**Kick-off: industrial quadcopter for survey and inspection**

Survey and inspection contractors keep asking us for an open-frame electric quadcopter that carries their own instruments. We will build about 60 a year, each to one customer's order. Crashes happen far from a workshop, so one person must be able to change a damaged arm on site with hand tools.

**Carrying.** Payload is 3 kg, on the customers' existing plates: four M4 points on a 120 mm square, with 12 V, 1 A through an M8 plug. Leave 200 mm of height below those points when the aircraft stands on the ground.

**Power.** Customers own the packs: two six-cell 16 Ah packs in series, 50.4 V full. Side by side they need a space of 154 x 196 x 66 mm, and they weigh 4 kg. Their leads have 7 mm bullet contacts, a pin on plus and a socket on minus.

**Flight.** Hover for 18 minutes with full payload on 80% of the charge. Total thrust at 44.4 V must be at least 1.5 times take-off weight. One failed low-voltage supply must not stop the autopilot. Keep the compass 100 mm or more from any wire carrying motor current.

**Handling.** It travels in a van. Without packs and payload, no item may exceed 700 x 500 x 300 mm. It must survive a fully laden landing at 1 m/s, again and again. Flying is in dry weather only.

**Mass and cost.** Aim for 6.0 kg empty. Build cost should stay below €5,500, with less than €2,000 of tooling for the whole product. If mass and cost pull apart, cost wins, provided that hover time and thrust still hold.

**Making.** We have sheet-metal, machining, printing and assembly benches. Regular suppliers do welding, composites, castings, mouldings, circuit boards, extrusions, springs and surface treatment.

# The design

**What the aircraft has to lift and survive**

Payload and packs are 7 kg. I expect about 7 kg of aircraft, so I size for 14 kg, or 137 N. Each rotor carries 34 N in hover.

For the landing I assume that the rotors still bear the weight and that the aircraft springs to a stop from 1 m/s in 10 mm. That peaks at 1² / 0.010 = 100 m/s², or about 10 g. Each foot then takes 14 x 98 / 4 = 343 N. This turns out to load the arms harder than full thrust does.

**Propeller size follows from hover time**

A 610 mm disc has 0.29 m² of area. At 34 N its ideal power is 237 W, or 950 W for four. With 58% overall efficiency that is 1,640 W, or 37 A at 44.4 V, and 80% of 16 Ah lasts about 21 minutes. The same sum for 500 mm propellers gives 45 A and 17 minutes, which misses the target. Much larger ones need longer arms, and I have no mass to spare.

The motor is a bought outrunner, driving directly. At 120 rpm per volt it gives 0.08 N m per ampere. I estimate 3,500 rpm and 0.9 N m in hover, against 1.1 N m rated. Full throttle on full packs should settle at 5,200 rpm, 2 N m and 78 N. That takes 25.5 A, where the motor bears 32 A and the controller is limited to 28 A.

The rotor stands 622 mm along the arm. Its disc then clears the body's corner by 622 - 305 - 269.5 = 47.5 mm.

**Getting it into the van**

With rigid arms the aircraft is about 965 mm wide over the motor rings. Arms that fold sideways cure that, but the legs still stand, and the height from foot to GNSS receiver stays at 437 mm against 300 allowed. So the arms come off, and the legs go with them. The body is then about 440 x 580 x 267 mm over its loose motor plugs and whip aerials, and an arm about 400 x 350 x 130 mm.

The propeller blades fold. A one-piece propeller turned along the arm would stick out 262 mm past the motor ring, and one chipped tip would scrap all of it.

**The flange that comes apart**

A 20.9 mm spigot centres the arm's collar in a block on the body. Two M5 screws on a diagonal pull the faces together, and a 3 mm dowel sets the rotor upright. Dowel and screws are mirrored from corner to corner, so a clockwise rotor can't be bolted on where an anticlockwise one belongs.

At 4 N m each screw gives about 3.5 kN. Thrust bends the joint with 78 N x 352.5 mm = 27.5 N m, which adds 0.65 kN to the lower screw over a 42.5 mm lever. Landing, taken at the middle of the foot, gives 343 N x 172 mm = 59 N m, or 1.4 kN. The joint stays shut. The screws are undone for every trip, so they run in wire inserts and sit on wedge-lock washers.

**Two thin plates instead of one thick one**

Behind the flange a short root tube runs through two blocks, 65.5 mm apart from middle to middle, between an upper and a lower plate. The plates are 2.5 mm thick and 50 mm apart. One 5 mm plate weighs the same, but over the 42 mm width of a block its second moment is 437 mm⁴, where the pair has about 145,000 mm⁴.

Ten spacers and two tail posts tie the plates together. Two of the spacers stand over the packs, so that the upper plate shares their weight. The sides stay open, since dry-weather flying needs no shell.

**Aluminium, because cost wins**

Carbon plate and tube would save roughly 0.8 kg. They cost several times as much as aluminium, and the brief ranks cost above mass. By estimate, hover time and thrust still hold at 14 kg, so I take aluminium.

The main plates are 7075-T6. I estimate 310 MPa in the lower one in a laden landing, which is above the 276 MPa yield of 6061-T6 and below the 503 MPa of 7075-T6. Tubes, cheeks and motor plates are 6061-T6.

The arm is a 25 x 22 mm tube. Landing puts 84 MPa into it at the collar's mouth. The root tube is weaker, because the motor wires enter through a 16 mm slot underneath: about 144 MPa at the slot's edge.

**Legs on the arms**

Each leg is a 25 x 23 mm tube, leaning 24° outward to keep the feet out of the payload's view. Four identical square rings, two on the arm and two on the leg, are screwed between two 1.5 mm cheeks. The payload points end up 226 mm above the ground.

With only 4 mm of rubber under each tube I can't count on more than a 5 mm stop, which doubles the peak and puts 2 x 310 = 620 MPa into the lower plate and 2 x 144 = 288 MPa into the root tube, past the yield of both. Before release the foot plugs must become softer, taller feet, so that feet and frame together give 10 mm; they will add a little mass. Their width, height and rubber have still to be worked out, because on a leg that leans 24° a tall, soft plug can fold sideways before it has given its travel.

**Motor mount and blade pivots**

The mount clamps the arm's end with two caps, and a spring pin sets it upright. The motor sits on a separate 2.5 mm plate.

Each blade root turns on a 5 mm shoulder screw between yoke and cap. At 5,200 rpm a 32 g blade, with its centre of mass about 130 mm out, pulls 1.2 kN. In double shear that is 31 MPa. PTFE washers and a wave washer give friction to hold a folded blade where it is put. Whether it resists the blade's own 31 N mm has to be worked out from the washer's spring force.

**A quiet place for the compass**

The GNSS receiver and compass stand on a 10 mm mast, 120 mm above the deck. Hover shakes the frame at 3,500 / 60 = 58 Hz. A doubler bonded under the deck stiffens the mast's base, and I estimate sway at 75 to 105 Hz. Full throttle is 87 Hz, so each propeller is balanced, hub and blades together, before it goes on its motor. Sway has to be measured, and a mast near or below 87 Hz made stiffer.

**Making 60 a year without moulds**

Dies for the fittings would use up the tooling money at once. Plates are routed, with window corners of 2.5 mm radius or more for the cutter. Blocks, collars, rings and mounts are milled, tubes are sawn and drilled, and spacers and mast fittings are turned. All are anodised except the hub caps and six of the spacers. Motors, speed controllers, blades, autopilot, radio and connectors are bought.

**Power and wiring**

One 110 x 136 mm circuit board distributes power and carries the autopilot, which saves the wiring between the two. Two 5.6 V converters, joined by diodes, feed the autopilot, and either one is enough. A third feeds the radio and a fourth gives the payload its 12 V.

The three motor wires of each arm run inside its tubes, with plugs near the root. A loop under the corner lets the arm draw off its spigot. Rubber trim covers the edges there.

**Assembly and service**

Collars are bolted to their blocks on the bench, while a straight driver still reaches the screws. Blocks, root tubes and electronics go on the lower plate, then the deck closes over them. Arms are bonded into their collars, and propellers go on last. In the field an arm needs two screws and three plugs.

**Check against the brief**

- Payload's M4 points and 12 V supply: met, four on a 120 mm square and 1 A through an M8 socket. Carrying the 3 kg depends on the thrust and landing tests below.
- Packs: width and height met, with 158 mm inside the straps and open space below; length not surely. Two straps hold them between end stops 196 mm apart, and the aircraft's connectors are 7 mm bullets. Each stop can shift 0.25 mm inward in its hole, so the stops must move apart.
- Height below the payload points: met, 226 mm against 200.
- Hover time: about 21 minutes calculated against 18, to be tested.
- Thrust: 4 x 62 N / 137 N = 1.8 estimated against 1.5, to be tested.
- Autopilot supply: met by two feeds, each 1 A for a 0.7 A load.
- Compass: met, more than 130 mm from the receiver's housing to the nearest motor wire, against 100.
- Transport size: met for body and arms, at 580 x 440 x 267 and 400 x 350 x 130 mm against 700 x 500 x 300.
- Arm change with hand tools: met, with one 4 mm L-key.
- Landing at 1 m/s: missed on the hard plugs of the model below, which let the lower plate and the root tubes pass their yield. The softer feet are to be tested with repeated drops; on four of these at once, the stresses worked out above stay below yield. Fatigue at the wire slot and in the lower plate, and touchdown on one or two feet, are still to be calculated.
- Empty mass: missed. The pieces add up to 6.65 kg and the harness to about 0.4 kg, so 7.05 kg. Carbon would still leave 7.05 - 0.8 = 6.25 kg, so my question to the buyer is whether 7.05 kg, and a little more for the softer feet, will do.
- Build cost and tooling: not costed, so not shown. Parts, hours and tooling must be priced against €5,500 and €2,000 before release. Aluminium, mould-free processes and bought drives serve it.

Weak spots that I accept: removing an arm is slower than folding it, as its wires are drawn out one by one. The leg's rings stand in line with the flange screws, so field work takes an L-key. Without payload the packs pull the balance 4 x 116 / 11 = 42 mm rearward, and the rear rotors work harder.

design.py (build123d, millimetres) builds the pieces and their assembly, and ends with product, the parts list, where each made piece names the folder of its shop programs. Its other words: bodies: what moves as one, the first standing still; joins: how the copies of a body hold; joints: a tree, each at 0 in the pose drawn; stops: copies that meet at the end of a range; cables: drawn only; order: each copy with the way it comes from, and how far; show: about six seconds of the product at work; in_place: wound, tied or threaded where it sits; carries: the load of its use; yearly: how many are made in a year; spec: the ratings, loads, sizes and flows of such a product; drives: what moves each axis; tools: tool points with their payload; balances: it walks, flies, swims or balances. Part 1 of 3:

FILE: design.py
import math

from build123d import *


UP = (Align.CENTER, Align.CENTER, Align.MIN)
DOWN = (Align.CENTER, Align.CENTER, Align.MAX)
PITCH = {2.5: 0.45, 3: 0.5, 4: 0.7, 5: 0.8}  # ISO metric coarse
CLEAR = {2.5: 2.9, 3: 3.4, 4: 4.5, 5: 5.5}  # clearance holes
LEAD_IN = 0.4

# Arms. Places along an arm count from where its axis crosses the body's centre line; heights count from that axis.
ARM_ANGLES = (-135, -45, 45, 135)  # front left, front right, rear right, rear left
ARM_HANDS = (1, -1, 1, -1)  # 1: the rotor turns anticlockwise
ARM_OFFSET = 58
TUBE_D = 25
TUBE_BORE, LEG_BORE = 22, 23
TUBE_SEAT = TUBE_D + 0.2  # 0.1 a side for epoxy
INNER_AT = 200
FLANGE_AT = 269.5
MOTOR_AT = 622
CLOCK_D, CLOCK_L = 2, 4  # ISO 8752 spring pins set the motors upright and the compass ahead
END_ROOM = 0.5  # past the far end of arm tube and mast, so that the pin alone places mount and cap

# Body
GAP = 50
PLATE_T = 2.5
DECK_Z = GAP / 2 + PLATE_T
FLOOR_Z = -GAP / 2
BELLY_Z = -DECK_Z
WAIST = 152
CORNER_HALF = 22.5
WINDOW_R = 4
CORNER_AT, CORNER_WINDOW = 232.5, (49, 20, 5)  # long, wide, corner radius
SPACER_D = 6
SPACERS = [(side * x, y) for x, y in ((64, -237), (73, -62), (142, 0)) for side in (-1, 1)]
MAST_SPACERS = [(side * 32, -167) for side in (-1, 1)]  # black, behind the mast
PACK_SPACERS = [(side * 42, 138) for side in (-1, 1)]  # black; through them the deck shares the packs' weight
POST_W, POST_T = 20, 6
POSTS = [(-54, 304), (54, 304)]
TAIL_Y = 313
UPPER_NOSE = [(120, -249), (72, -245), (60, -248), (0, -248)]
UPPER_TAIL = [(120, 271), (68, 304), (58, TAIL_Y), (0, TAIL_Y)]
LOWER_NOSE = [(120, -251), (72, -247), (58, -254), (0, -254)]
LOWER_TAIL = [(120, 256), (68, 256), (68, TAIL_Y), (0, TAIL_Y)]
SIDE_WINDOW = [(150, -162), (121, -189), (88, -160), (88, 160), (121, 189), (150, 162)]
SIDE_WINDOW_WAIST = 133
UPPER_GUSSET_WINDOW = [(68, -176), (78, -176), (130, -232), (68, -228)]
UPPER_MIDDLE_WINDOW = [(36, -125), (68, -98), (56, -86), (56, -20), (68, -8), (42, 20)]
UPPER_TAIL_WINDOW = [(72, 168), (120, 213), (131, 228), (131, 252), (100, 263), (68, 278)]
DECK_WINDOW_W = 84
DECK_WINDOWS = [(28, 52), (62, 125)]
MAST_WINDOW = [(21, -228), (42, -228), (42, -172), (10, -172), (10, -196), (21, -207)]  # on each side of the mast's tongue; a bridge 20 wide ties that to the deck
TAIL_SLOT = (291, 297)
DECK_HOLES = [(-66, 57), (66, 57), (17, -143), (48, -143), (-48, -143)]
LOWER_WINDOWS = [(92, -232, -184), (90, -112, -20), (36, 45, 195), (86, 215, 293)]  # wide, from, to
LOWER_SIDE_WINDOWS = [
    [(70, -195), (115, -233), (70, -226)],
    [(88, 65), (136, 65), (147, 147), (122, 171), (88, 137)],
    [(76, 212), (116, 218), (138, 243), (76, 238)],
    [(29, -153), (46, -153), (46, -135), (29, -135)],
]
PACK_Y, PACK_W, PACK_L, PACK_H = 116, 154, 196, 66  # room for two 6-cell 16 Ah packs side by side under the belly
STRAP_X, STRAP_YS, STRAP_SLOT, PACK_STRAP_W = 82, (38, 172), (8, 34), 25  # wide round ends, clear of the windows' corners
STRAP_SLOTS = [(side * STRAP_X, y) for side in (-1, 1) for y in STRAP_YS]
PAD, PAD_PITCH, PILLAR_D, PILLAR_H, PACK_STOP_X = (30, 60, 3), 124, 8, 20, 56  # the pads keep the packs off the screw heads
PADS = [(sx * PACK_W / 4, PACK_Y + sy * PAD_PITCH / 2) for sx in (-1, 1) for sy in (-1, 1)]
PACK_STOPS = [(sx * PACK_STOP_X, PACK_Y + sy * (PACK_L + PILLAR_D) / 2) for sx in (-1, 1) for sy in (-1, 1)]
PAYLOAD_Y, PAYLOAD_PITCH = -120, 120  # four M4 pillars for the payload, which balances the packs behind it
PAYLOAD_HOLES = [(sx * PAYLOAD_PITCH / 2, PAYLOAD_Y + sy * PAYLOAD_PITCH / 2) for sx in (-1, 1) for sy in (-1, 1)]
PILLARS = [*PAYLOAD_HOLES, *PACK_STOPS]
TRIM_T, TRIM_LIP = 1, 1.2  # rubber on the edges that the phases pass

# Root blocks and arm flange
BLOCK_W = 42
INNER_T, HINGE_T = 6, 8
BLOCK_SCREW_Y = 17.5
BLOCK_WINDOW_Z, BLOCK_WINDOW = 18.5, (26, 7, 2.7)  # over and under the tube in the inner blocks: wide, high, corner radius
END_TAP, END_DRILL = 6.5, 8  # M3 in the ends of blocks, spacers and posts
SHOULDER, SHOULDER_BORE = 2, 21  # the tubes stop on it
ROOT_FROM, ROOT_TO = INNER_AT - INNER_T / 2, FLANGE_AT - SHOULDER
WIRE_SLOT_AT, WIRE_SLOT = 236, (32, 16)  # under the root tube
LOCK_Y, LOCK_Z = 11.5, 18
LOCK_L, LOCK_TURNS = 14, 10.5
WEDGE_BORE, WEDGE_D, WEDGE_T = 5.4, 9, 2  # a pair of wedge-lock washers under each lock screw
INSERT_D, INSERT_L = 6, 7.5  # wire thread inserts M5
REGISTER_D, REGISTER_BORE, REGISTER_L = SHOULDER_BORE - 0.1, 18, 3  # the collar's spigot centres it in the block
DOWEL_D, DOWEL_L, DOWEL_PROUD = 3, 10, 2.5  # ISO 2338; it sets the rotor upright and keys each arm to a corner of its hand
DOWEL_SEAT, DOWEL_HOLE, DOWEL_DEEP = DOWEL_D - 0.02, DOWEL_D + 0.1, 3  # pressed into the block, free in the flange
ARM_PULL = 2 * REGISTER_L
FLANGE_T, FLANGE_H, FLANGE_R = 4, 49, 3
COLLAR_D, COLLAR_L, COLLAR_BLEND, SPOT_D = 29, 21.5, 6, 10
COLLAR_PIN_X = 17
CUTTER_R = 3.2  # inside corners

# Leg bracket
RING_W, RING_T, RING_SCREW_Z, RING_PITCH = 38, 5, 16, 28
RING_TAP, RING_DRILL = 7.5, 9
ARM_RINGS = (334.5, 334.5 + RING_PITCH)
LEG_TOP = (338, -35)
LEG_LEAN = 24
LEG_L, LEG_PROUD = 255, 3
PIN_HOLE = 3.3  # in the tubes, for the rings' pin screws
CHEEK_T, CHEEK_MARGIN, CHEEK_WINDOW_D = 1.5, 3.5, 18
CHEEK_WAIST = (ARM_RINGS[0], -29)
PLUG_HEAD, PLUG_DEEP, PLUG_R, PLUG_RIB_D = 4, 13, 1.6, LEG_BORE + 0.8
SIN_LEAN, COS_LEAN = math.sin(math.radians(LEG_LEAN)), math.cos(math.radians(LEG_LEAN))
ARM_Z = -LEG_TOP[1] + (LEG_L - LEG_PROUD + PLUG_HEAD - PLUG_R) * COS_LEAN + (TUBE_D / 2 - PLUG_R) * SIN_LEAN + PLUG_R

# Motor mount, about the motor's axis
MOUNT_D, MOUNT_BORE, MOUNT_T = 85, 68, 5
MOUNT_SCREW_R = 38
MOUNT_UNDER, CAP_TOP = 2, 1.5  # the clamp screws draw across this gap with 0.5 N m
MOUNT_TOP = MOUNT_UNDER + MOUNT_T
CLAMPS, CLAMP_T, CLAMP_W, CLAMP_SCREW_Y = (-75, -52), 6, 41, 17
SADDLE_FROM, SADDLE_TO, SADDLE_W, SADDLE_TOP, SADDLE_BEVEL = CLAMPS[0] - CLAMP_T / 2, -45, 28, 15, 4.5
SADDLE_MIDDLE, SADDLE_WINDOW_W, SADDLE_WINDOW_TOP = sum(CLAMPS) / 2, CLAMPS[1] - CLAMPS[0] - CLAMP_T, 7.5
EAR_TOP, EAR_R = 10, 5.2
TUBE_END = -48
ARM_FROM, ARM_TO = FLANGE_AT + SHOULDER, MOTOR_AT + TUBE_END - END_ROOM
CAP_EAR, CAP_BELLY, CAP_BELLY_W = -12, -15.5, 14
PLATE_WINDOW_R, PLATE_WINDOW_W, PLATE_WINDOW_ARC = 28, 12, 42
PLATE_BORE = 14
MOTOR_Z = MOUNT_TOP + PLATE_T

# Motor
MOTOR_D, MOTOR_H = 66, 43
MOTOR_SCREW_R, MOTOR_FOOT_T = 17.5, 6  # four M4 on a 35 mm circle
BAND_FROM, BAND_TO, BAND_T = 14, 34, 1.5
BASE_VENT_R, BASE_VENT_W, BASE_VENT_ARC = 26.5, 8, 52
STATOR_D, STATOR_FROM, STATOR_TO, STATOR_SEAT = 57, 16, 31, 22
SLOTS, POLES, AIR_GAP, COIL_HEAD = 24, 28, 0.5, 2.5
SHAFT_D, SPIGOT = 8, 3
BEARING_D, BEARING_T, BEARINGS = 16, 5, (3, 29)  # 688
VENTS = 8
BELL_HUB_D, BELL_HUB_T = 26, 8
HUB_SCREW_R = 8.5

# Propeller
BLADE_PIVOT = 30
HUB_D, HUB_WAIST, HUB_END_R = 28, 17, 10
BOSS_H, YOKE_T, HUB_CAP_T, HUB_CAP_BORE = 3, 3.5, 3.3, 3
ROOT_W, ROOT_T, ROOT_L, WASHER_T = 18, 6, 16, 1
WAVE_GAP = 0.7  # a wave washer, 1 high when free, keeps the blade's friction
SHIM_T = 0.5  # picked from 0.1 to 1 mm at assembly to give that gap; it also keeps the waves off the PTFE
FORK_GAP = WAVE_GAP + SHIM_T + ROOT_T + 2 * WASHER_T
YOKE_TOP = BOSS_H + YOKE_T
HUB_TOP = YOKE_TOP + FORK_GAP + HUB_CAP_T
ROOT_Z = YOKE_TOP + WAVE_GAP + SHIM_T + WASHER_T
BOLT_D, BOLT_L = 5, HUB_TOP - BOSS_H
BOLT_END, BOLT_NECK_D, BOLT_NECK_L = 8, 3, 2  # the M4 end, with its unthreaded neck
NUT_SPACER_D, NUT_SPACER_T = 8, 2.5  # seats on the shoulder and spans the neck, so that the whole nut is on full thread
BLADE_TOE = 5  # the folded blades' tips lean together
BLADE_SWING = 90 + BLADE_TOE
STOP_R = 1.5
STOP_END = BLADE_PIVOT + STOP_R - (ROOT_W / 2 + STOP_R + (HUB_WAIST / 2 - STOP_R) * math.sin(math.radians(BLADE_TOE))) / math.cos(math.radians(BLADE_TOE))
ROTOR_TURNS = (1.5, 2.5, 0.5, -2.5)
BLADE_ROWS = [  # from the pivot, chord, thickness, pitch angle, leading edge ahead of the blade's axis
    (11, 16, 5, 0, 8), (20, 24, 6.4, 7, 12), (32, 39, 6.8, 16, 18), (48, 52, 6.5, 20, 22), (72, 56, 5.5, 17.5, 23), (105, 53, 4.6, 13.5, 22),
    (145, 46, 3.8, 10.5, 20), (190, 36, 3, 8.5, 17), (230, 27, 2.2, 7, 13), (255, 21, 1.7, 6.5, 10), (268, 17, 1.3, 6, 8), (275, 10, 0.9, 6, 3),
]

# Mast
MAST_Y = -215
MAST_D, MAST_SEAT = 10, 10.2
MAST_BORE, LEAD_HOLE = 8, 6
FOOT_D, FOOT_W, FOOT_T, FOOT_H, FOOT_CONE_D, NECK_D, FOOT_SCREW_R = 39, 30, 4, 20, 17, 13, 14.5  # a square flange with one corner ahead
DOUBLER = [(59, -26), (59, -13), (19, -13), (19, 7), (6, 20)]  # about the mast; bonded under nose and tongue, it lifts the mast's sway above hover speed
MAST_CAP_D, MAST_CAP_T, MAST_CAP_H, PUCK_SCREW_R = 40, 3, 13, 15
GROMMET_BORE, GROMMET_L = 3.5, 6  # keeps the puck's lead off the edges of deck and doubler
MAST_DEEP, MAST_PIN_AT = 10, 7  # the pins lie this far from the faces of foot and cap
PUCK_Z = 148
PUCK_D, PUCK_BASE_D, PUCK_BASE_H, PUCK_H = 77, 70, 9, 16
LIGHT_R, LIGHT_L, LIGHT_W, LIGHT_Z = 32, 10, 4, 12  # a status light on each side of the dome
MAST_FROM, MAST_TO = DECK_Z, PUCK_Z - MAST_CAP_H + MAST_DEEP - END_ROOM

# Main connectors on their post
STAND_Y, STAND_W, STAND_T, STAND_SCREW_X = 156, 18, 8, 5
MAIN_D, MAIN_L, MAIN_SEAT, EYE_D = 13, 34, 13.2, 19
BULLET_D, BULLET_L, SHROUD_BORE = 7, 12, 10.5
MAIN_EYES = [(0, 66), (17, 73)]  # across, above the deck

# Electronics
BOARD_Y, BOARD_W, BOARD_L, BOARD_T, BOARD_R = -60, 110, 136, 2, 4
BOARD_HOLES = [(sx * 32, sy * 62) for sx in (-1, 1) for sy in (-1, 1)]
STANDOFF_H = 25
BOARD_Z = FLOOR_Z + STANDOFF_H
PILOT_W, PILOT_H, PILOT_FEET, PILOT_Y = 42, 22, 3, 8
PILOT_HOLES = [(sx * 16, PILOT_Y + sy * 16) for sx in (-1, 1) for sy in (-1, 1)]
TERMINALS, TERMINAL_W, TERMINAL_H = [(-18, 58), (18, 58)], 10, 6  # plus, minus
TERMINAL_PINS, TERMINAL_PITCH, TERMINAL_HOLE = 4, 2.54, 1.45  # press-fit pins, four by four
BOOT_T, BOOT_H, BOOT_GRIP = 1.2, 12, 0.5
LUG_T, LUG_L, LUG_BARREL, SPRING_WASHER_T = 1.5, 22, 7.5, 1.2
SOCKET_X, SOCKET_YS = 42, (-31.5, -13)  # front and rear controller, under the board
XT60_W, XT60_H, XT60_PITCH, SOCKET_L, PLUG_L, PLUG_IN = 15.6, 8.2, 7.2, 15, 10, 7
SIGNAL_X, SIGNAL_YS = 50, (-50, 8)  # the controllers' signal sockets
FRONT_PORT_Y, FRONT_PORTS = -63, {"button": -19, "gnss": -4, "radio": 13}
RECEIVER_PORT, PAYLOAD_PORT = (0, 63), (50, 44)
ESC_X, ESC_YS, ESC_W, ESC_L, ESC_H = 100, (-145, -15), 37, 70, 22
ESC_FINS, ESC_FIN_H, ESC_SCREW_Y, ESC_LEAD_H = 7, 5, 25, 10
RADIO_Y, RADIO_W, RADIO_L, RADIO_H, RADIO_SCREW_X = -167, 50, 30, 14, 18
RECEIVER_Y, RECEIVER = 0, (40, 22, 10)
ANTENNAS, ANTENNA_L, SMA_D = [(-132, 30), (132, 30)], 75, 6.35  # radio's and receiver's, beside the packs
OUTLET_AT, OUTLET_D, OUTLET_L = (66, -30), 8, 12  # the payload's M8 socket under the belly
BUTTON_AT, BUTTON_D, BUTTON_L = (-17, -143), 7, 13
POLE_W, POLE_L = 7.9, 41  # a mated pair of 45 A single-pole connectors
PHASE_JOINTS = [  # middle, the way from controller to motor, the way from white to red
    ((-109, -268, -4), (-0.15, -0.72, -0.68), (1, 0, -0.1)),
    ((222, -184, 0), (0.55, -0.75, -0.35), (0, 0, -1)),
    ((112, 288, 0), (0.3, 0.9, 0.2), (-1, 0, -0.6)),
    ((-209, 140, -23), (-0.9, -0.1, -0.42), (0.3, -0.4, -0.9)),
]
CLIPS, CLIP_BORE, CLIP_PAD = [(74, 140), (-149, 92)], 12.5, 14  # hold the two long runs of phases off the plate
STRAP_W, STRAP_T, EYELET_D = 14, 1.5, 7
FRONT_STRAP = [(-6, 0), (13, 0), (23, -15)]
REAR_STRAP = [(-6, 0), (33, 0), (37, -15), (20, -35), (-12, -21)]


def on_arm(along, across):
    """The place in plan of a point on the rear right arm."""
    return ((along + across) * math.sqrt(0.5), ARM_OFFSET + (along - across) * math.sqrt(0.5))


def four_ways(points):
    return [(sx * x, sy * y) for x, y in points for sx in (-1, 1) for sy in (-1, 1)]


def both_sides(half):
    """A whole outline from its right half."""
    return [*half, *((-x, y) for x, y in reversed(half))]


def circle_of(radius, count, start=0):
    return [(radius * math.cos(a), radius * math.sin(a)) for a in (math.radians(start + 360 * k / count) for k in range(count))]


def on_leg(down, out=0):
    """The place along the arm and the height of a point on the leg."""
    return (LEG_TOP[0] + down * SIN_LEAN + out * COS_LEAN, LEG_TOP[1] - down * COS_LEAN + out * SIN_LEAN)


def on_cheek(points):
    return [(x - ARM_RINGS[0], z) for x, z in points]


BLOCK_HOLES = four_ways([on_arm(at, side * BLOCK_SCREW_Y) for at in (INNER_AT, FLANGE_AT - HINGE_T / 2) for side in (-1, 1)])
BELLY_SCREWS = [*BLOCK_HOLES, *SPACERS, *POSTS, *MAST_SPACERS]
FRAME_HOLES = [*BELLY_SCREWS, *PACK_SPACERS]
FOOT_SCREWS = circle_of(FOOT_SCREW_R, 4)
FOOT_HOLES = [(x, MAST_Y + y) for x, y in FOOT_SCREWS]
DOUBLER_HOLES = {CLEAR[3]: FOOT_SCREWS, LEAD_HOLE: [(0, 0)]}
STAND_HOLES = [(side * STAND_SCREW_X, STAND_Y) for side in (-1, 1)]
ESC_PLACES = [(sx * ESC_X, ESC_YS[k]) for sx, k in ((-1, 0), (1, 0), (1, 1), (-1, 1))]
ESC_HOLES = [(x, y + way * ESC_SCREW_Y) for x, y in ESC_PLACES for way in (-1, 1)]
RADIO_HOLES = [(side * RADIO_SCREW_X, RADIO_Y) for side in (-1, 1)]
STANDOFFS = [(x, BOARD_Y + y) for x, y in BOARD_HOLES]
UPPER_HOLES = {CLEAR[3]: [*FRAME_HOLES, *FOOT_HOLES, *STAND_HOLES, *DECK_HOLES], LEAD_HOLE: [(0, MAST_Y)], BUTTON_D + 0.2: [BUTTON_AT]}
LOWER_HOLES = {CLEAR[3]: [*FRAME_HOLES, *ESC_HOLES, *RADIO_HOLES, *STANDOFFS], CLEAR[4]: PILLARS, 6.5: ANTENNAS, OUTLET_D + 0.2: [OUTLET_AT]}
CHEEK_HOLES = [*((at, side * RING_SCREW_Z) for at in ARM_RINGS for side in (-1, 1)), *(on_leg(down, side * RING_SCREW_Z) for down in (0, RING_PITCH) for side in (-1, 1))]
CHEEK_WINDOWS = [(sum(ARM_RINGS) / 2, 0), on_leg(RING_PITCH / 2)]
MOUNT_HOLES = circle_of(MOUNT_SCREW_R, 4, 45)
MOTOR_HOLES = circle_of(MOTOR_SCREW_R, 4, 45)
CLAMP_HOLES = [(x, side * CLAMP_SCREW_Y) for x in CLAMPS for side in (-1, 1)]
HUB_HOLES = circle_of(HUB_SCREW_R, 4, 45)
BLADE_HOLES = [(0, BLADE_PIVOT), (0, -BLADE_PIVOT)]
PUCK_HOLES = circle_of(PUCK_SCREW_R, 2)


def lock_places(hand):
    """Across and height of the lower and the upper lock screw."""
    return [(hand * LOCK_Y, -LOCK_Z), (-hand * LOCK_Y, LOCK_Z)]


def dowel_place(hand):
    """Across and height: beside the lower lock screw."""
    return -hand * LOCK_Y, -LOCK_Z


def block_taps(x):
    """Mouth and way of the four M3 holes in a block's top and bottom."""
    return [((x, side * BLOCK_SCREW_Y, end * GAP / 2), (0, 0, -end)) for side in (-1, 1) for end in (-1, 1)]


END_TAPS = [((0, 0, 0), (0, 0, 1)), ((0, 0, GAP), (0, 0, -1))]
RING_TAPS = [((0, side * RING_W / 2, end * RING_SCREW_Z), (0, -side, 0)) for side in (-1, 1) for end in (-1, 1)]
RING_PIN_TAP = [((0, 0, -RING_W / 2), (0, 0, 1))]
CAP_TAPS = [((0, side * CLAMP_SCREW_Y, CAP_TOP), (0, 0, -1)) for side in (-1, 1)]
STAND_TAPS = [((side * STAND_SCREW_X, 0, 0), (0, 0, 1)) for side in (-1, 1)]


def tapped(holes, size, tap, drill):
    """Blind threads, each given by its mouth and its way, with the drilled core beyond."""
    with BuildPart() as cores:
        with Locations(*(Plane(at, z_dir=way).location for at, way in holes)):
            Cylinder(size / 2, tap, align=UP)
            Cylinder((size - PITCH[size]) / 2, drill, align=UP)
    return cores.part


def turned(profile):
    """A half section (radius, height), to be revolved about Z."""
    with BuildSketch(Plane.XZ) as section:
        with BuildLine():
            Polyline(*profile, close=True)
        make_face()
    return section.sketch


def tube_seat(x, way, depth):
    """A tube's seat with its lead-in, from the face at x."""
    r = TUBE_SEAT / 2
    with BuildPart() as seat:
        with BuildSketch():
            with BuildLine():
                Polyline((x, 0), (x, r + LEAD_IN), (x + way * LEAD_IN, r), (x + way * depth, r), (x + way * depth, 0), close=True)
            make_face()
        revolve(axis=Axis.X)
    return seat.part


def window(corners, radius=WINDOW_R):
    with BuildSketch() as opening:
        with BuildLine():
            FilletPolyline(*corners, radius=radius, close=True)
        make_face()
    return opening.sketch


def oblong(width, start, end, radius=WINDOW_R):
    return window(both_sides([(width / 2, start), (width / 2, end)]), radius)


def flipped(corners):
    return [(-x, y) for x, y in reversed(corners)]


def at_corners(along):
    """A place on each arm's axis, in plan, turned along the arm."""
    return [Location((x, y, 0), 45 * math.copysign(1, x * y)) for x, y in four_ways([on_arm(along, 0)])]


def body_outline(nose, tail):
    """A main plate with its hollow sides and the four windows over the root tubes."""
    (side_x, side_y), (end_x, end_y) = on_arm(FLANGE_AT, CORNER_HALF), on_arm(FLANGE_AT, -CORNER_HALF)
    with BuildSketch() as outline:
        with BuildLine():
            ThreePointArc((side_x, -side_y), (WAIST, 0), (side_x, side_y))
            for way, edge in ((-1, nose), (1, tail)):
                Line((side_x, way * side_y), (end_x, way * end_y))
                ThreePointArc((end_x, way * end_y), *edge[:2])
                Polyline(*edge[1:])
            mirror(about=Plane.YZ)
        make_face()
        fillet(outline.vertices().filter_by(lambda v: abs(v.X) > 1), WINDOW_R)
        with Locations(*at_corners(CORNER_AT)):
            RectangleRounded(*CORNER_WINDOW, mode=Mode.SUBTRACT)
    return outline.sketch


def side_window(side):
    corners = [(side * x, y) for x, y in SIDE_WINDOW]
    with BuildSketch() as opening:
        with BuildLine():
            Polyline(*corners)
            ThreePointArc(corners[-1], (side * SIDE_WINDOW_WAIST, 0), corners[0])
        make_face()
        fillet(opening.vertices(), WINDOW_R)
    return opening.sketch


# Plates and tubes

def make_upper_plate():
    outline = body_outline(UPPER_NOSE, UPPER_TAIL)
    openings = [
        side_window(1), side_window(-1), window(MAST_WINDOW), window(flipped(MAST_WINDOW)), window(UPPER_GUSSET_WINDOW), window(flipped(UPPER_GUSSET_WINDOW)),
        window(both_sides(UPPER_MIDDLE_WINDOW)), window(both_sides(UPPER_TAIL_WINDOW)),
        *(oblong(DECK_WINDOW_W, *ends) for ends in DECK_WINDOWS), oblong(DECK_WINDOW_W, *TAIL_SLOT, 2.5),
    ]
    with BuildPart() as plate:
        extrude(outline, PLATE_T, dir=(0, 0, 1))
        for opening in openings:
            extrude(opening, PLATE_T, dir=(0, 0, 1), mode=Mode.SUBTRACT)
        for d, places in UPPER_HOLES.items():
            with Locations(*places):
                Hole(d / 2)
    return plate.part


def make_lower_plate():
    outline = body_outline(LOWER_NOSE, LOWER_TAIL)
    openings = [*(oblong(*sizes) for sizes in LOWER_WINDOWS), *(window(way) for corners in LOWER_SIDE_WINDOWS for way in (corners, flipped(corners)))]
    with BuildPart() as plate:
        extrude(outline, PLATE_T, dir=(0, 0, 1))
        for opening in openings:
            extrude(opening, PLATE_T, dir=(0, 0, 1), mode=Mode.SUBTRACT)
        with BuildSketch():
            with Locations(*STRAP_SLOTS):
                SlotOverall(STRAP_SLOT[1], STRAP_SLOT[0], rotation=90)
        extrude(amount=PLATE_T, mode=Mode.SUBTRACT)
        for d, places in LOWER_HOLES.items():
            with Locations(*places):
                Hole(d / 2)
    return plate.part


def make_mast_doubler():
    outline = window(both_sides(DOUBLER), CUTTER_R)
    with BuildPart() as plate:
        extrude(outline, PLATE_T, dir=(0, 0, 1))
        for d, places in DOUBLER_HOLES.items():
            with Locations(*places):
                Hole(d / 2)
    return plate.part


def make_cheek():
    """Drawn flat, with its origin on the arm's axis at the inner ring."""
    rim = [CHEEK_HOLES[1], CHEEK_WAIST, CHEEK_HOLES[4], CHEEK_HOLES[6], CHEEK_HOLES[7], CHEEK_HOLES[2], CHEEK_HOLES[3]]
    with BuildPart() as cheek:
        with BuildSketch() as outline:
            Polygon(*on_cheek(rim), align=None)
            offset(amount=CHEEK_MARGIN)
            fillet(outline.vertices().sort_by_distance((-CHEEK_MARGIN, CHEEK_WAIST[1], 0))[0], 15)
            with Locations(*on_cheek(CHEEK_WINDOWS)):
                Circle(CHEEK_WINDOW_D / 2, mode=Mode.SUBTRACT)
        extrude(amount=CHEEK_T)
        with Locations(*on_cheek(CHEEK_HOLES)):
            Hole(CLEAR[2.5] / 2)
    return cheek.part


def make_motor_plate():
    with BuildPart() as plate:
        with BuildSketch():
            Circle(MOUNT_D / 2)
            for k in range(4):
                with BuildLine(mode=Mode.PRIVATE) as middle:
                    CenterArc((0, 0), PLATE_WINDOW_R, 90 * k - PLATE_WINDOW_ARC / 2, PLATE_WINDOW_ARC)
                SlotArc(middle.edges()[0], PLATE_WINDOW_W, mode=Mode.SUBTRACT)
        extrude(amount=PLATE_T)
        Hole(PLATE_BORE / 2)
        with Locations(*MOTOR_HOLES):
            Hole(CLEAR[4] / 2)
        with Locations(*MOUNT_HOLES):
            Hole(CLEAR[3] / 2)
    return plate.part


def pinned_tube(length, bore, pins):
    """A tube along X. pins: place, side (1 on top, -1 underneath) and diameter of the holes in its wall."""
    with BuildPart() as tube:
        with BuildSketch(Plane.YZ):
            Circle(TUBE_D / 2)
            Circle(bore / 2, mode=Mode.SUBTRACT)
        extrude(amount=length)
        for x, side, d in pins:
            with Locations((x, 0, side * TUBE_D / 2)):
                Cylinder(d / 2, TUBE_D, mode=Mode.SUBTRACT)
    return tube.part


ARM_PINS = [(COLLAR_PIN_X - SHOULDER, -1, CLOCK_D), *((at - ARM_FROM, -1, PIN_HOLE) for at in ARM_RINGS), (MOTOR_AT + SADDLE_MIDDLE - ARM_FROM, 1, CLOCK_D)]
LEG_PINS = [(LEG_PROUD + RING_PITCH, -1, PIN_HOLE)]
MAST_PINS = [MAST_PIN_AT, PUCK_Z - MAST_PIN_AT - MAST_FROM]


def make_arm_tube():
    return pinned_tube(ARM_TO - ARM_FROM, TUBE_BORE, ARM_PINS)


def make_leg_tube():
    return pinned_tube(LEG_L, LEG_BORE, LEG_PINS)


def make_root_tube():
    plain = pinned_tube(ROOT_TO - ROOT_FROM, TUBE_BORE, [])
    with BuildPart() as tube:
        add(plain)
        with BuildSketch():
            with Locations((WIRE_SLOT_AT - ROOT_FROM, 0)):
                SlotOverall(*WIRE_SLOT)
        extrude(amount=-TUBE_D, mode=Mode.SUBTRACT)
    return tube.part


def rear_pin_holes(*heights):
    """Holes for spring pins, from the Z axis to the rear."""
    with BuildPart() as holes:
        with Locations(*(Plane((0, 0, z), z_dir=(0, 1, 0)).location for z in heights)):
            Cylinder(CLOCK_D / 2, FOOT_D / 2, align=UP)
    return holes.part


def make_mast():
    pins = rear_pin_holes(*MAST_PINS)
    with BuildPart() as mast:
        Cylinder(MAST_D / 2, MAST_TO - MAST_FROM, align=UP)
        Hole(MAST_BORE / 2)
        add(pins, mode=Mode.SUBTRACT)
    return mast.part


# Milled fittings

def make_inner_block():
    seat, taps = tube_seat(-INNER_T / 2, 1, INNER_T), tapped(block_taps(0), 3, END_TAP, END_DRILL)
    with BuildPart() as block:
        Box(INNER_T, BLOCK_W, GAP)
        with BuildSketch(Plane.YZ):
            with Locations((0, BLOCK_WINDOW_Z), (0, -BLOCK_WINDOW_Z)):
                RectangleRounded(*BLOCK_WINDOW)
        extrude(amount=INNER_T, both=True, mode=Mode.SUBTRACT)
        add([seat, taps], mode=Mode.SUBTRACT)
    return block.part


def hinge_block(hand):
    """The outer block, which the arm is bolted to. Origin on the face that the collar closes against."""
    seat, taps = tube_seat(-HINGE_T, 1, HINGE_T - SHOULDER), tapped(block_taps(-HINGE_T / 2), 3, END_TAP, END_DRILL)
    with BuildPart() as block:
        Box(HINGE_T, BLOCK_W, GAP, align=(Align.MAX, Align.CENTER, Align.CENTER))
        with Locations(Plane.YZ):
            Hole(SHOULDER_BORE / 2)
            Cone(SHOULDER_BORE / 2 - LEAD_IN, SHOULDER_BORE / 2 + LEAD_IN, 2 * LEAD_IN, align=DOWN, mode=Mode.SUBTRACT)
            with Locations(*lock_places(hand)):
                Hole(INSERT_D / 2)  # tapped for the inserts
            with Locations(dowel_place(hand)):
                Hole(DOWEL_SEAT / 2)
        add([seat, taps], mode=Mode.SUBTRACT)
    return block.part


def make_hinge_block_a():
    return hinge_block(1)


def make_hinge_block_b():
    return hinge_block(-1)


def collar(hand):
    """Origin on the flange's face."""
    seat = tube_seat(COLLAR_L, -1, COLLAR_L - SHOULDER)
    with BuildPart() as part:
        with BuildSketch(Plane.YZ):
            RectangleRounded(BLOCK_W, FLANGE_H, FLANGE_R)
        extrude(amount=FLANGE_T)
        with Locations(Plane.YZ):
            Cylinder(COLLAR_D / 2, COLLAR_L, align=UP)
        fillet(part.faces().filter_by(Plane.YZ).sort_by(Axis.X)[1].inner_wires()[0].edges(), COLLAR_BLEND)
        with Locations(Plane.YZ):
            Cylinder(REGISTER_D / 2, REGISTER_L, align=DOWN)
            Hole(REGISTER_BORE / 2)
        chamfer(part.faces().sort_by(Axis.X)[0].edges(), LEAD_IN)
        with Locations(Plane.YZ):
            with Locations(*lock_places(hand)):
                Hole(CLEAR[5] / 2)
                with Locations((0, 0, FLANGE_T)):
                    Cylinder(SPOT_D / 2, COLLAR_BLEND, align=UP, mode=Mode.SUBTRACT)
            with Locations(dowel_place(hand)):
                Cylinder(DOWEL_HOLE / 2, DOWEL_DEEP, align=UP, mode=Mode.SUBTRACT)
        with Locations((COLLAR_PIN_X, 0, 0)):
            Cylinder(CLOCK_D / 2, COLLAR_D, align=DOWN, mode=Mode.SUBTRACT)
        add(seat, mode=Mode.SUBTRACT)
    return part.part


def make_collar_a():
    return collar(1)


def make_collar_b():
    return collar(-1)


def make_bracket_ring():
    seat, taps = tube_seat(RING_T / 2, -1, RING_T), tapped(RING_TAPS, 2.5, RING_TAP, RING_DRILL)
    with BuildPart() as ring:
        Box(RING_T, RING_W, RING_W)
        add([seat, taps], mode=Mode.SUBTRACT)
        Cylinder(3 / 2, RING_W, align=DOWN, mode=Mode.SUBTRACT)  # M3 for the pin screw
    return ring.part


def make_motor_mount():
    """Origin where the motor's axis crosses the arm's."""
    with BuildPart() as mount:
        with BuildSketch(Plane.XY.offset(MOUNT_UNDER)) as plan:
            with Locations((SADDLE_FROM, 0)):
                Rectangle(-SADDLE_FROM, CLAMP_W, align=(Align.MIN, Align.CENTER))
            Circle(MOUNT_D / 2)
            fillet(plan.vertices().filter_by(lambda v: SADDLE_TO < v.X < 0 and abs(abs(v.Y) - CLAMP_W / 2) < 0.01), 6)
            Circle(MOUNT_BORE / 2, mode=Mode.SUBTRACT)
        extrude(amount=MOUNT_T)
        with Locations((SADDLE_FROM, 0, MOUNT_TOP)):  # the ears
            Box(SADDLE_TO - SADDLE_FROM, CLAMP_W, EAR_TOP - MOUNT_TOP, align=(Align.MIN, Align.CENTER, Align.MIN))
        with BuildSketch():
            with Locations(*((SADDLE_MIDDLE, side * (SADDLE_W + CLAMP_W) / 2) for side in (-1, 1))):
                RectangleRounded(SADDLE_WINDOW_W, CLAMP_W, EAR_R)
        extrude(amount=EAR_TOP, mode=Mode.SUBTRACT)
        with BuildSketch(Plane.YZ.offset(SADDLE_FROM)) as saddle:
            with Locations((0, SADDLE_TOP)):
                Rectangle(SADDLE_W, SADDLE_TOP - MOUNT_UNDER, align=(Align.CENTER, Align.MAX))
            chamfer(saddle.vertices().group_by(Axis.Y)[-1], SADDLE_BEVEL)
        extrude(amount=SADDLE_TO - SADDLE_FROM)
        with Locations((SADDLE_MIDDLE, 0, 0)):
            Box(SADDLE_WINDOW_W, MOUNT_D, SADDLE_WINDOW_TOP, align=UP, mode=Mode.SUBTRACT)
            Hole(CLOCK_D / 2)
        with BuildSketch(Plane.YZ.offset(SADDLE_FROM)):
            Circle(TUBE_D / 2)
        extrude(amount=TUBE_END - SADDLE_FROM, mode=Mode.SUBTRACT)
        with Locations(*CLAMP_HOLES):
            Hole(CLEAR[3] / 2)
        with Locations(*MOUNT_HOLES):
            Hole(3 / 2)  # M3
    return mount.part


def make_clamp_cap():
    half = [(CLAMP_W / 2, CAP_TOP), (CLAMP_W / 2, CAP_EAR), (CAP_BELLY_W / 2 + CAP_EAR - CAP_BELLY, CAP_EAR), (CAP_BELLY_W / 2, CAP_BELLY)]
    with BuildPart() as cap:
        with BuildSketch(Plane.YZ) as profile:
            Polygon(*reversed(both_sides(half)), align=None)
            fillet(profile.vertices().filter_by(lambda v: v.Y < CAP_EAR / 2 and abs(v.X) < CLAMP_SCREW_Y), CUTTER_R)
            Circle(TUBE_D / 2, mode=Mode.SUBTRACT)
            Rectangle(TUBE_D, CAP_TOP, align=(Align.CENTER, Align.MIN), mode=Mode.SUBTRACT)
        extrude(amount=CLAMP_T / 2, both=True)
        with Locations(*(at for at, _ in CAP_TAPS)):
            Hole(3 / 2)  # M3
    return cap.part


def hub_outline():
    with BuildSketch() as outline:
        Circle(HUB_D / 2)
        Rectangle(HUB_WAIST, 2 * BLADE_PIVOT)
        with Locations(*BLADE_HOLES):
            Circle(HUB_END_R)
        fillet(outline.vertices().filter_by(lambda v: abs(abs(v.X) - HUB_WAIST / 2) < 0.01), 6)
    return outline.sketch


def make_hub_yoke():
    """Stands on the motor's bell. The ends of its centre block stop the folded blades."""
    outline = hub_outline()
    with BuildPart() as yoke:
        with Locations((0, 0, BOSS_H)):
            add(extrude(outline, YOKE_T + FORK_GAP, mode=Mode.PRIVATE))
        with BuildSketch(Plane.XY.offset(YOKE_TOP)):
            Rectangle(MOUNT_D, MOUNT_D)
            Rectangle(MOUNT_D, 2 * STOP_END, mode=Mode.SUBTRACT)
        extrude(amount=FORK_GAP, mode=Mode.SUBTRACT)
        fillet(yoke.edges().filter_by(Axis.Z).filter_by(lambda e: abs(abs(e.center().Y) - STOP_END) < 0.01), STOP_R)
        Cylinder(BELL_HUB_D / 2, BOSS_H, align=UP)
        Hole((SHAFT_D + 0.02) / 2)  # centres on the motor's 8 mm spigot
        with Locations(*HUB_HOLES):
            Hole(CLEAR[3] / 2)
        with Locations(*BLADE_HOLES):
            Hole((BOLT_D + 0.03) / 2)
    return yoke.part


SINK_D = 6.8  # ISO 10642 M3


def make_hub_cap():
    outline = hub_outline()
    with BuildPart() as cap:
        extrude(outline, HUB_CAP_T)
        Hole(HUB_CAP_BORE / 2)
        with Locations(*((x, y, HUB_CAP_T) for x, y in HUB_HOLES)):
            CounterSinkHole(CLEAR[3] / 2, SINK_D / 2, counter_sink_angle=90)
        with Locations(*BLADE_HOLES):
            Hole((BOLT_D + 0.03) / 2)
    return cap.part


def make_tail_post():
    taps = tapped(END_TAPS, 3, END_TAP, END_DRILL)
    with BuildPart() as post:
        Box(POST_W, POST_T, GAP, align=UP)
        add(taps, mode=Mode.SUBTRACT)
    return post.part


def make_connector_post():
    taps = tapped(STAND_TAPS, 3, END_TAP, END_DRILL)
    with BuildPart() as post:
        with BuildSketch(Plane.XZ) as outline:
            Rectangle(STAND_W, MAIN_EYES[0][1], align=(Align.CENTER, Align.MIN))
            SlotCenterPoint(Vector(MAIN_EYES[0]).add(Vector(MAIN_EYES[1])) / 2, MAIN_EYES[1], EYE_D)
            fillet(outline.vertices().filter_by(lambda v: v.Y > 1 and abs(abs(v.X) - STAND_W / 2) < 0.01), CUTTER_R)
            with Locations(*MAIN_EYES):
                Circle(MAIN_SEAT / 2, mode=Mode.SUBTRACT)  # the connectors' housings are bonded in
        extrude(amount=STAND_T / 2, both=True)
        add(taps, mode=Mode.SUBTRACT)
    return post.part


# Turned pieces

def make_spacer():
    taps = tapped(END_TAPS, 3, END_TAP, END_DRILL)
    with BuildPart() as spacer:
        Cylinder(SPACER_D / 2, GAP, align=UP)
        add(taps, mode=Mode.SUBTRACT)
    return spacer.part


def mast_socket(height, depth):
    """From the mouth of a socket for the mast down to its end."""
    return [(MAST_SEAT / 2 + LEAD_IN, height), (MAST_SEAT / 2, height - LEAD_IN), (MAST_SEAT / 2, height - depth)]


FOOT_PROFILE = [(FOOT_D / 2, 0), (FOOT_D / 2, FOOT_T), (FOOT_CONE_D / 2, FOOT_T), (FOOT_CONE_D / 2, FOOT_H / 2), (NECK_D / 2, FOOT_H - 4), (NECK_D / 2, FOOT_H)]
MAST_CAP_PROFILE = [(MAST_CAP_D / 2, 0), (MAST_CAP_D / 2, MAST_CAP_T), (NECK_D / 2, MAST_CAP_T), (NECK_D / 2, MAST_CAP_H)]


def make_mast_foot():
    section = turned([*FOOT_PROFILE, *mast_socket(FOOT_H, FOOT_H)])  # the mast goes through and stands on the deck
    pin = rear_pin_holes(MAST_PIN_AT)
    with BuildPart() as foot:
        revolve(section, Axis.Z)
        Box(FOOT_W, FOOT_W, FOOT_H, rotation=(0, 0, 45), align=UP, mode=Mode.INTERSECT)
        add(pin, mode=Mode.SUBTRACT)
        with Locations(*FOOT_SCREWS):
            Hole(CLEAR[3] / 2)
    return foot.part


def make_mast_cap():
    section = turned([*MAST_CAP_PROFILE, *mast_socket(MAST_CAP_H, MAST_DEEP), (LEAD_HOLE / 2, MAST_CAP_H - MAST_DEEP), (LEAD_HOLE / 2, 0)])
    pin = rear_pin_holes(MAST_PIN_AT)
    with BuildPart() as cap:
        revolve(section, Axis.Z)
        add(pin, mode=Mode.SUBTRACT)
        with Locations(*PUCK_HOLES):
            Hole(CLEAR[3] / 2)
    return cap.part


BOARD_SCREW_HOLES = {3.2: BOARD_HOLES, 2.7: PILOT_HOLES}


def make_carrier_board():
    with BuildPart() as board:
        with BuildSketch():
            RectangleRounded(BOARD_W, BOARD_L, BOARD_R)
        extrude(amount=BOARD_T)
        for d, places in BOARD_SCREW_HOLES.items():
            with Locations(*places):
                Hole(d / 2)
        with Locations(*((side * SOCKET_X, y) for side in (-1, 1) for y in SOCKET_YS)):
            with GridLocations(0, XT60_PITCH, 1, 2):
                Hole(2.7 / 2)  # XT60 pins
        with Locations(*TERMINALS):
            with GridLocations(TERMINAL_PITCH, TERMINAL_PITCH, TERMINAL_PINS, TERMINAL_PINS):
                Hole(TERMINAL_HOLE / 2)
    return board.part


# The bought motor

def make_motor_base():
    rim, seat, tube = MOTOR_D / 2 - 1, BEARING_D / 2, STATOR_SEAT / 2
    section = turned([
        (seat, 0), (22, 0), (22, 2), (rim, 8), (rim, BAND_FROM - 0.5), (rim - 1.2, BAND_FROM - 0.5), (rim - 1.2, 10), (22, MOTOR_FOOT_T), (tube, MOTOR_FOOT_T),
        (tube, BAND_TO), (seat, BAND_TO), (seat, BEARINGS[1]), (seat - 1, BEARINGS[1]), (seat - 1, BEARINGS[0] + BEARING_T), (seat, BEARINGS[0] + BEARING_T),
    ])
    with BuildPart() as base:
        revolve(section, Axis.Z)
        with BuildSketch():
            for k in range(4):
                with BuildLine(mode=Mode.PRIVATE) as middle:
                    CenterArc((0, 0), BASE_VENT_R, 90 * k - BASE_VENT_ARC / 2, BASE_VENT_ARC)
                SlotArc(middle.edges()[0], BASE_VENT_W)
        extrude(amount=BAND_FROM, mode=Mode.SUBTRACT)
        with Locations(*MOTOR_HOLES):
            Hole(4 / 2)  # M4
    return base.part


def make_motor_stator():
    r = STATOR_D / 2
    with BuildPart() as stator:
        with BuildSketch(Plane.XY.offset(STATOR_FROM)):
            Circle(r)
            Circle(STATOR_SEAT / 2, mode=Mode.SUBTRACT)
            with PolarLocations(0, SLOTS, 180 / SLOTS):
                Polygon((16, -0.9), (r - 1.5, -2.3), (r - 1.5, -0.6), (r, -0.6), (r, 0.6), (r - 1.5, 0.6), (r - 1.5, 2.3), (16, 0.9), align=None, mode=Mode.SUBTRACT)
        extrude(amount=STATOR_TO - STATOR_FROM)
    return stator.part


def make_motor_winding():
    inner, outer, middle, high = 17, STATOR_D / 2 - 2, (STATOR_FROM + STATOR_TO) / 2, STATOR_TO - STATOR_FROM
    with BuildPart() as coil:
        with BuildSketch(Plane.YZ.offset(inner)):
            with Locations((0, middle)):
                RectangleRounded(4.2, high + 2 * COIL_HEAD, 1.5)
                Rectangle(2.6, high, mode=Mode.SUBTRACT)
        extrude(amount=outer - inner)
    with BuildPart() as winding:
        with PolarLocations(0, SLOTS):
            add(coil.part)
        with BuildSketch(Plane.XY.offset(STATOR_FROM - COIL_HEAD - 1)):  # the links from coil to coil
            Circle(outer + 1)
            Circle(outer - 4, mode=Mode.SUBTRACT)
        extrude(amount=2)
    return winding.part


def make_motor_bearing():
    with BuildPart() as bearing:
        Cylinder(BEARING_D / 2, BEARING_T, align=UP)
        Hole((SHAFT_D + 0.04) / 2)
    return bearing.part


def make_motor_shaft():
    top, r = MOTOR_H + SPIGOT, SHAFT_D / 2
    section = turned([(0, 1), (r + 1.2, 1), (r + 1.2, BEARINGS[0] - 0.05), (r, BEARINGS[0] - 0.05), (r, top - 0.5), (r - 0.5, top), (0, top)])
    with BuildPart() as shaft:
        revolve(section, Axis.Z)
    return shaft.part


def make_motor_magnet_ring():
    inside = MOTOR_D / 2 - BAND_T
    with BuildPart() as ring:
        with BuildSketch(Plane.XY.offset(STATOR_FROM)):
            with PolarLocations(STATOR_D / 2 + AIR_GAP, POLES):
                Rectangle(3, 5.2, align=(Align.MIN, Align.CENTER))
        extrude(amount=STATOR_TO - STATOR_FROM)
        with BuildSketch(Plane.XY.offset(BAND_FROM)):
            Circle(MOTOR_D / 2)
            Circle(inside, mode=Mode.SUBTRACT)
        extrude(amount=BAND_TO - BAND_FROM)
    return ring.part


def make_motor_bell():
    r, hub, under = MOTOR_D / 2, BELL_HUB_D / 2, MOTOR_H - BELL_HUB_T
    section = turned([
        (SHAFT_D / 2, BAND_TO + 0.05), (SHAFT_D / 2 + 1.2, BAND_TO + 0.05), (SHAFT_D / 2 + 1.2, under), (hub, under), (hub, MOTOR_H - 3.5), (r - 3, BAND_TO + 0.5), (r - 3, BAND_TO),
        (r, BAND_TO), (r, BAND_TO + 2), (r - 3, BAND_TO + 2.5), (hub + 7, MOTOR_H - 2.5), (hub, MOTOR_H), (SHAFT_D / 2, MOTOR_H),
    ])
    with BuildPart() as bell:
        revolve(section, Axis.Z)
        with BuildSketch(Plane.XY.offset(BAND_TO - 1)) as vents:
            with PolarLocations(0, VENTS):
                Polygon((hub + 3, -3.6), (r - 5, -8.4), (r - 3.5, 0), (r - 5, 8.4), (hub + 3, 3.6), align=None)
            fillet(vents.vertices(), 2)
        extrude(amount=MOTOR_H, mode=Mode.SUBTRACT)
        with Locations(*HUB_HOLES):
            Hole(3 / 2)  # M3
    return bell.part


# The bought blades

def blade_section(x, chord, thick, pitch, ahead, hand):
    """A cambered section with a round nose and a thin tail; it grows out of the root's ellipse."""
    foil = min((x - BLADE_ROWS[0][0]) / (BLADE_ROWS[3][0] - BLADE_ROWS[0][0]), 1)
    c, s = math.cos(math.radians(pitch)), math.sin(math.radians(pitch))
    points = []
    for across, rise in circle_of(1, 20):
        u = ahead - chord * (1 - across) / 2
        v = thick / 2 * rise * (1 + 0.6 * foil * across) / (1 + 0.14 * foil) + 0.04 * foil * chord * (rise * rise - 0.5)
        points.append(Vector(x, hand * (u * c - v * s), u * s + v * c))
    return Face(Wire(Edge.make_spline(points, periodic=True, parameters=list(range(len(points) + 1)))))


def blade(hand):
    """Origin on the pivot, in the middle of the root's thickness; the span runs along X."""
    sections = [blade_section(*row, hand) for row in BLADE_ROWS]
    with BuildPart() as part:
        loft(sections)
        with BuildSketch():
            Circle(ROOT_W / 2)
            Rectangle(ROOT_L, ROOT_W, align=(Align.MIN, Align.CENTER))
        extrude(amount=ROOT_T / 2, both=True)
        Cylinder((BOLT_D + 0.1) / 2, ROOT_T, mode=Mode.SUBTRACT)
    return part.part


def make_blade_ccw():
    return blade(1)


def make_blade_cw():
    return blade(-1)

# Other bought units

def make_speed_controller():
    taps = [(0, way * ESC_SCREW_Y, 0) for way in (-1, 1)]
    pitch = (ESC_W - 5) / (ESC_FINS - 1)
    with BuildPart() as case:
        Box(ESC_W, ESC_L, ESC_H, align=UP)
        chamfer(case.edges().filter_by(Axis.Y).group_by(Axis.Z)[-1], 1.5)
        with Locations((0, 0, ESC_H)):
            with GridLocations(pitch, 0, ESC_FINS - 1, 1):
                Box(pitch - 2, ESC_L, ESC_FIN_H, align=DOWN, mode=Mode.SUBTRACT)
        with Locations(*taps):
            Cylinder(3 / 2, END_TAP, align=UP, mode=Mode.SUBTRACT)  # M3
    return case.part


def make_autopilot():
    feet = [(x, y - PILOT_Y) for x, y in PILOT_HOLES]
    with BuildPart() as case:
        with BuildSketch(Plane.XY.offset(PILOT_FEET)):
            RectangleRounded(PILOT_W, PILOT_W, 2)
        extrude(amount=PILOT_H - PILOT_FEET)
        chamfer(case.edges().group_by(Axis.Z)[-1], 1)
        with Locations((10, -PILOT_W / 2, PILOT_H / 2)):
            Box(13, 4, 2, mode=Mode.SUBTRACT)  # memory card slot
        with Locations(*feet):
            Cylinder(3, PILOT_FEET, align=UP)
            Cylinder(2.5 / 2, RING_TAP, align=UP, mode=Mode.SUBTRACT)  # M2.5
    return case.part


def puck_shell():
    with BuildPart() as puck:
        with BuildSketch(Plane.XZ):
            with BuildLine():
                Polyline((0, PUCK_H), (0, 0), (PUCK_BASE_D / 2 - 2, 0), (PUCK_BASE_D / 2, 2), (PUCK_BASE_D / 2, PUCK_BASE_H), (PUCK_D / 2, PUCK_BASE_H + 1), (PUCK_D / 2, PUCK_BASE_H + 2.5))
                ThreePointArc((PUCK_D / 2, PUCK_BASE_H + 2.5), (PUCK_BASE_D / 2 - 4, PUCK_H - 1.5), (PUCK_D / 4, PUCK_H))
                Line((PUCK_D / 4, PUCK_H), (0, PUCK_H))
            make_face()
        revolve(axis=Axis.Z)
    return puck.part


def light_windows(count):
    with BuildSketch(Plane.XY.offset(LIGHT_Z)) as windows:
        with PolarLocations(LIGHT_R, count):
            SlotOverall(LIGHT_L, LIGHT_W)
    return windows.sketch


def make_puck_light():
    shell, opening = puck_shell(), light_windows(1)
    with BuildPart() as light:
        add(shell)
        extrude(opening, PUCK_H, mode=Mode.INTERSECT)
    return light.part


def make_gnss_puck():
    shell, openings = puck_shell(), light_windows(2)
    with BuildPart() as puck:
        add(shell)
        extrude(openings, PUCK_H, mode=Mode.SUBTRACT)
        with Locations(*PUCK_HOLES):
            Cylinder(3 / 2, END_TAP, align=UP, mode=Mode.SUBTRACT)  # M3
    return puck.part


def make_radio():
    with BuildPart() as case:
        with BuildSketch():
            RectangleRounded(RADIO_W, RADIO_L, 2)
        extrude(amount=RADIO_H)
        with Locations((0, -RADIO_L / 2, 4)):
            Box(12, 8, 5, mode=Mode.SUBTRACT)  # service socket
        with Locations(*((x, 0) for x, _ in RADIO_HOLES)):
            Cylinder(3 / 2, END_TAP, align=UP, mode=Mode.SUBTRACT)  # M3
    return case.part


def make_receiver():
    with BuildPart() as case:
        Box(*RECEIVER, align=UP)
        fillet(case.edges().filter_by(Axis.Z), 2)
    return case.part


def make_antenna():
    """Origin under the plate; the SMA bulkhead's thread points up."""
    with BuildPart() as whip:
        Cylinder(4, ANTENNA_L, align=DOWN)
        fillet(whip.edges().group_by(Axis.Z)[0], 3)
        with BuildSketch():
            RegularPolygon(4.5, 6, major_radius=False)
        extrude(amount=-3)
        Cylinder(SMA_D / 2, 8, align=UP)
    return whip.part


def panel_nut(bore, flats):
    with BuildPart() as nut:
        with BuildSketch():
            RegularPolygon(flats / 2, 6, major_radius=False)
            Circle(bore / 2, mode=Mode.SUBTRACT)
        extrude(amount=2)
    return nut.part


def make_antenna_nut():
    return panel_nut(SMA_D, 8)


def make_payload_socket():
    """IEC 61076-2-104; origin under the plate, with the mouth downward."""
    with BuildPart() as socket:
        with BuildSketch():
            RegularPolygon(11 / 2, 6, major_radius=False)
        extrude(amount=-3)
        Cylinder(5, 9, align=DOWN)
        Cylinder(OUTLET_D / 2, OUTLET_L, align=UP)
        with Locations((0, 0, -3)):
            Cylinder(OUTLET_D / 2, 6, align=DOWN, mode=Mode.SUBTRACT)
    return socket.part


def make_payload_nut():
    return panel_nut(OUTLET_D, 11)


def make_arming_button():
    with BuildPart() as button:
        Cylinder(BUTTON_D / 2, BUTTON_L, align=DOWN)
        Cylinder(4.5, 1, align=UP)
        Cylinder(2.5, 2.5, align=UP)
    return button.part


def make_button_nut():
    return panel_nut(BUTTON_D, 10)


def make_main_socket():
    """The plus pole, along Z with its mouth at the top. Its nose goes into the shroud of a pack's pin."""
    with BuildPart() as housing:
        Cylinder(MAIN_D / 2, MAIN_L)
        chamfer(housing.edges().filter_by(GeomType.CIRCLE), 0.6)
        with BuildSketch(Plane.XY.offset(MAIN_L / 2)):
            Circle(MAIN_D / 2)
            Circle(SHROUD_BORE / 2 - 0.1, mode=Mode.SUBTRACT)
        extrude(amount=-BULLET_L, mode=Mode.SUBTRACT)
        with Locations((0, 0, MAIN_L / 2)):
            Hole(BULLET_D / 2, BULLET_L)
    return housing.part


def make_main_pin():
    """The minus pole: a shrouded pin, which a pack's plus lead doesn't fit."""
    with BuildPart() as housing:
        Cylinder(MAIN_D / 2, MAIN_L)
        chamfer(housing.edges().filter_by(GeomType.CIRCLE), 0.6)
        with Locations((0, 0, MAIN_L / 2)):
            Hole(SHROUD_BORE / 2, BULLET_L)
        with Locations((0, 0, MAIN_L / 2 - 1)):
            Cylinder(BULLET_D / 2, BULLET_L, align=DOWN)
    return housing.part


def make_phase_connector():
    with BuildPart() as pair:
        Box(POLE_L, POLE_W, POLE_W)
        with BuildSketch(Plane.YZ):  # the seam between the two halves
            Rectangle(POLE_W, POLE_W)
            Rectangle(POLE_W - 1, POLE_W - 1, mode=Mode.SUBTRACT)
        extrude(amount=0.3, both=True, mode=Mode.SUBTRACT)
    return pair.part


def xt60_key(inset):
    """The keyed outline of an XT60 connector that hangs under z = 0."""
    with BuildSketch(Plane.YZ) as outline:
        with Locations((0, -XT60_H / 2)):
            Rectangle(XT60_W - 2 * inset, XT60_H - 2 * inset)
        chamfer(outline.vertices().group_by(Axis.X)[-1], 2)
    return outline.sketch


def make_power_socket():
    """Origin between its pins; the mouth faces +X."""
    outside, inside = xt60_key(0), xt60_key(1)  # without contacts and solder pins
    with BuildPart() as socket:
        extrude(outside, SOCKET_L)
        extrude(Pos(SOCKET_L - PLUG_IN) * inside, PLUG_IN, mode=Mode.SUBTRACT)
    return socket.part


def make_power_plug():
    outside, inside = xt60_key(0), xt60_key(0.98)
    with BuildPart() as plug:
        extrude(outside, PLUG_L)
        extrude(inside, -PLUG_IN)
    return plug.part


def make_power_terminal():
    with BuildPart() as terminal:
        Box(TERMINAL_W, TERMINAL_W, TERMINAL_H, align=UP)
        with Locations((0, 0, TERMINAL_H)):
            Hole(5 / 2, TERMINAL_H - 0.2)  # M5
        with GridLocations(TERMINAL_PITCH, TERMINAL_PITCH, TERMINAL_PINS, TERMINAL_PINS):
            Cylinder((TERMINAL_HOLE + 0.04) / 2, BOARD_T + 1, align=DOWN)  # square pins drawn round
    return terminal.part


def make_terminal_boot():
    """Grips the terminal's sides, and covers its screw and the lug up to the lead's insulation."""
    outside, barrel = TERMINAL_W + 2 * BOOT_T, TERMINAL_H + LUG_BARREL / 2
    with BuildPart() as boot:
        Box(outside, outside, BOOT_H + BOOT_T, align=UP)
        fillet(boot.edges().group_by(Axis.Z)[-1], BOOT_T)
        with BuildSketch(Plane.XZ):
            with Locations((0, barrel)):
                Circle(LUG_BARREL / 2 + BOOT_T)
            Rectangle(LUG_BARREL + 2 * BOOT_T, barrel, align=(Align.CENTER, Align.MIN))
        extrude(amount=-LUG_L - BOOT_T)
        Box(TERMINAL_W - BOOT_GRIP, TERMINAL_W - BOOT_GRIP, BOOT_H, align=UP, mode=Mode.SUBTRACT)
        with BuildSketch(Plane.XZ):
            with Locations((0, barrel)):
                Circle(LUG_BARREL / 2)
            Rectangle(LUG_BARREL, barrel, align=(Align.CENTER, Align.MIN))
        extrude(amount=-LUG_L - BOOT_T, mode=Mode.SUBTRACT)
    return boot.part


def make_cable_lug():
    with BuildPart() as lug:
        with BuildSketch():
            Circle(TERMINAL_W / 2)
            Rectangle(LUG_BARREL - 2, LUG_L / 2, align=(Align.CENTER, Align.MIN))
            Circle(CLEAR[5] / 2, mode=Mode.SUBTRACT)
        extrude(amount=LUG_T)
        with BuildSketch(Plane.XZ.offset(-LUG_L)):
            with Locations((0, LUG_BARREL / 2)):
                Circle(LUG_BARREL / 2)
        extrude(amount=LUG_L / 2 + 2)
    return lug.part


def make_standoff():
    with BuildPart() as standoff:
        with BuildSketch():
            RegularPolygon(5.5 / 2, 6, major_radius=False)
            Circle(3 / 2, mode=Mode.SUBTRACT)
        extrude(amount=STANDOFF_H)
    return standoff.part


def make_pillar():
    return washer(4, PILLAR_D, PILLAR_H)  # M4


def make_pack_pad():
    with BuildPart() as pad:
        Box(*PAD, align=DOWN)
    return pad.part


def make_pack_strap():
    """Drawn closed to the size of the packs; origin on top of the lower plate."""
    with BuildPart() as band:
        with BuildSketch(Plane.XZ) as loop:
            RectangleRounded(2 * (STRAP_X + 1) - STRAP_SLOT[0], PLATE_T + PAD[2] + PACK_H, 1, align=(Align.CENTER, Align.MAX))
            inside = loop.sketch_local
            offset(amount=STRAP_T)
            add(inside, mode=Mode.SUBTRACT)
        extrude(amount=PACK_STRAP_W / 2, both=True)
    return band.part


def make_phase_clip():
    """Origin under its pad; the wires run along Y."""
    with BuildPart() as clip:
        Box(CLIP_PAD, CLIP_PAD, 1.5, align=UP)
        with BuildSketch(Plane.XZ):
            Rectangle(4, ESC_LEAD_H, align=(Align.CENTER, Align.MIN))
            with Locations((0, ESC_LEAD_H)):
                Circle(CLIP_BORE / 2 + 1)
                Circle(CLIP_BORE / 2, mode=Mode.SUBTRACT)
                Rectangle(2, CLIP_BORE, align=(Align.CENTER, Align.MIN), mode=Mode.SUBTRACT)
        extrude(amount=2.5, both=True)
    return clip.part
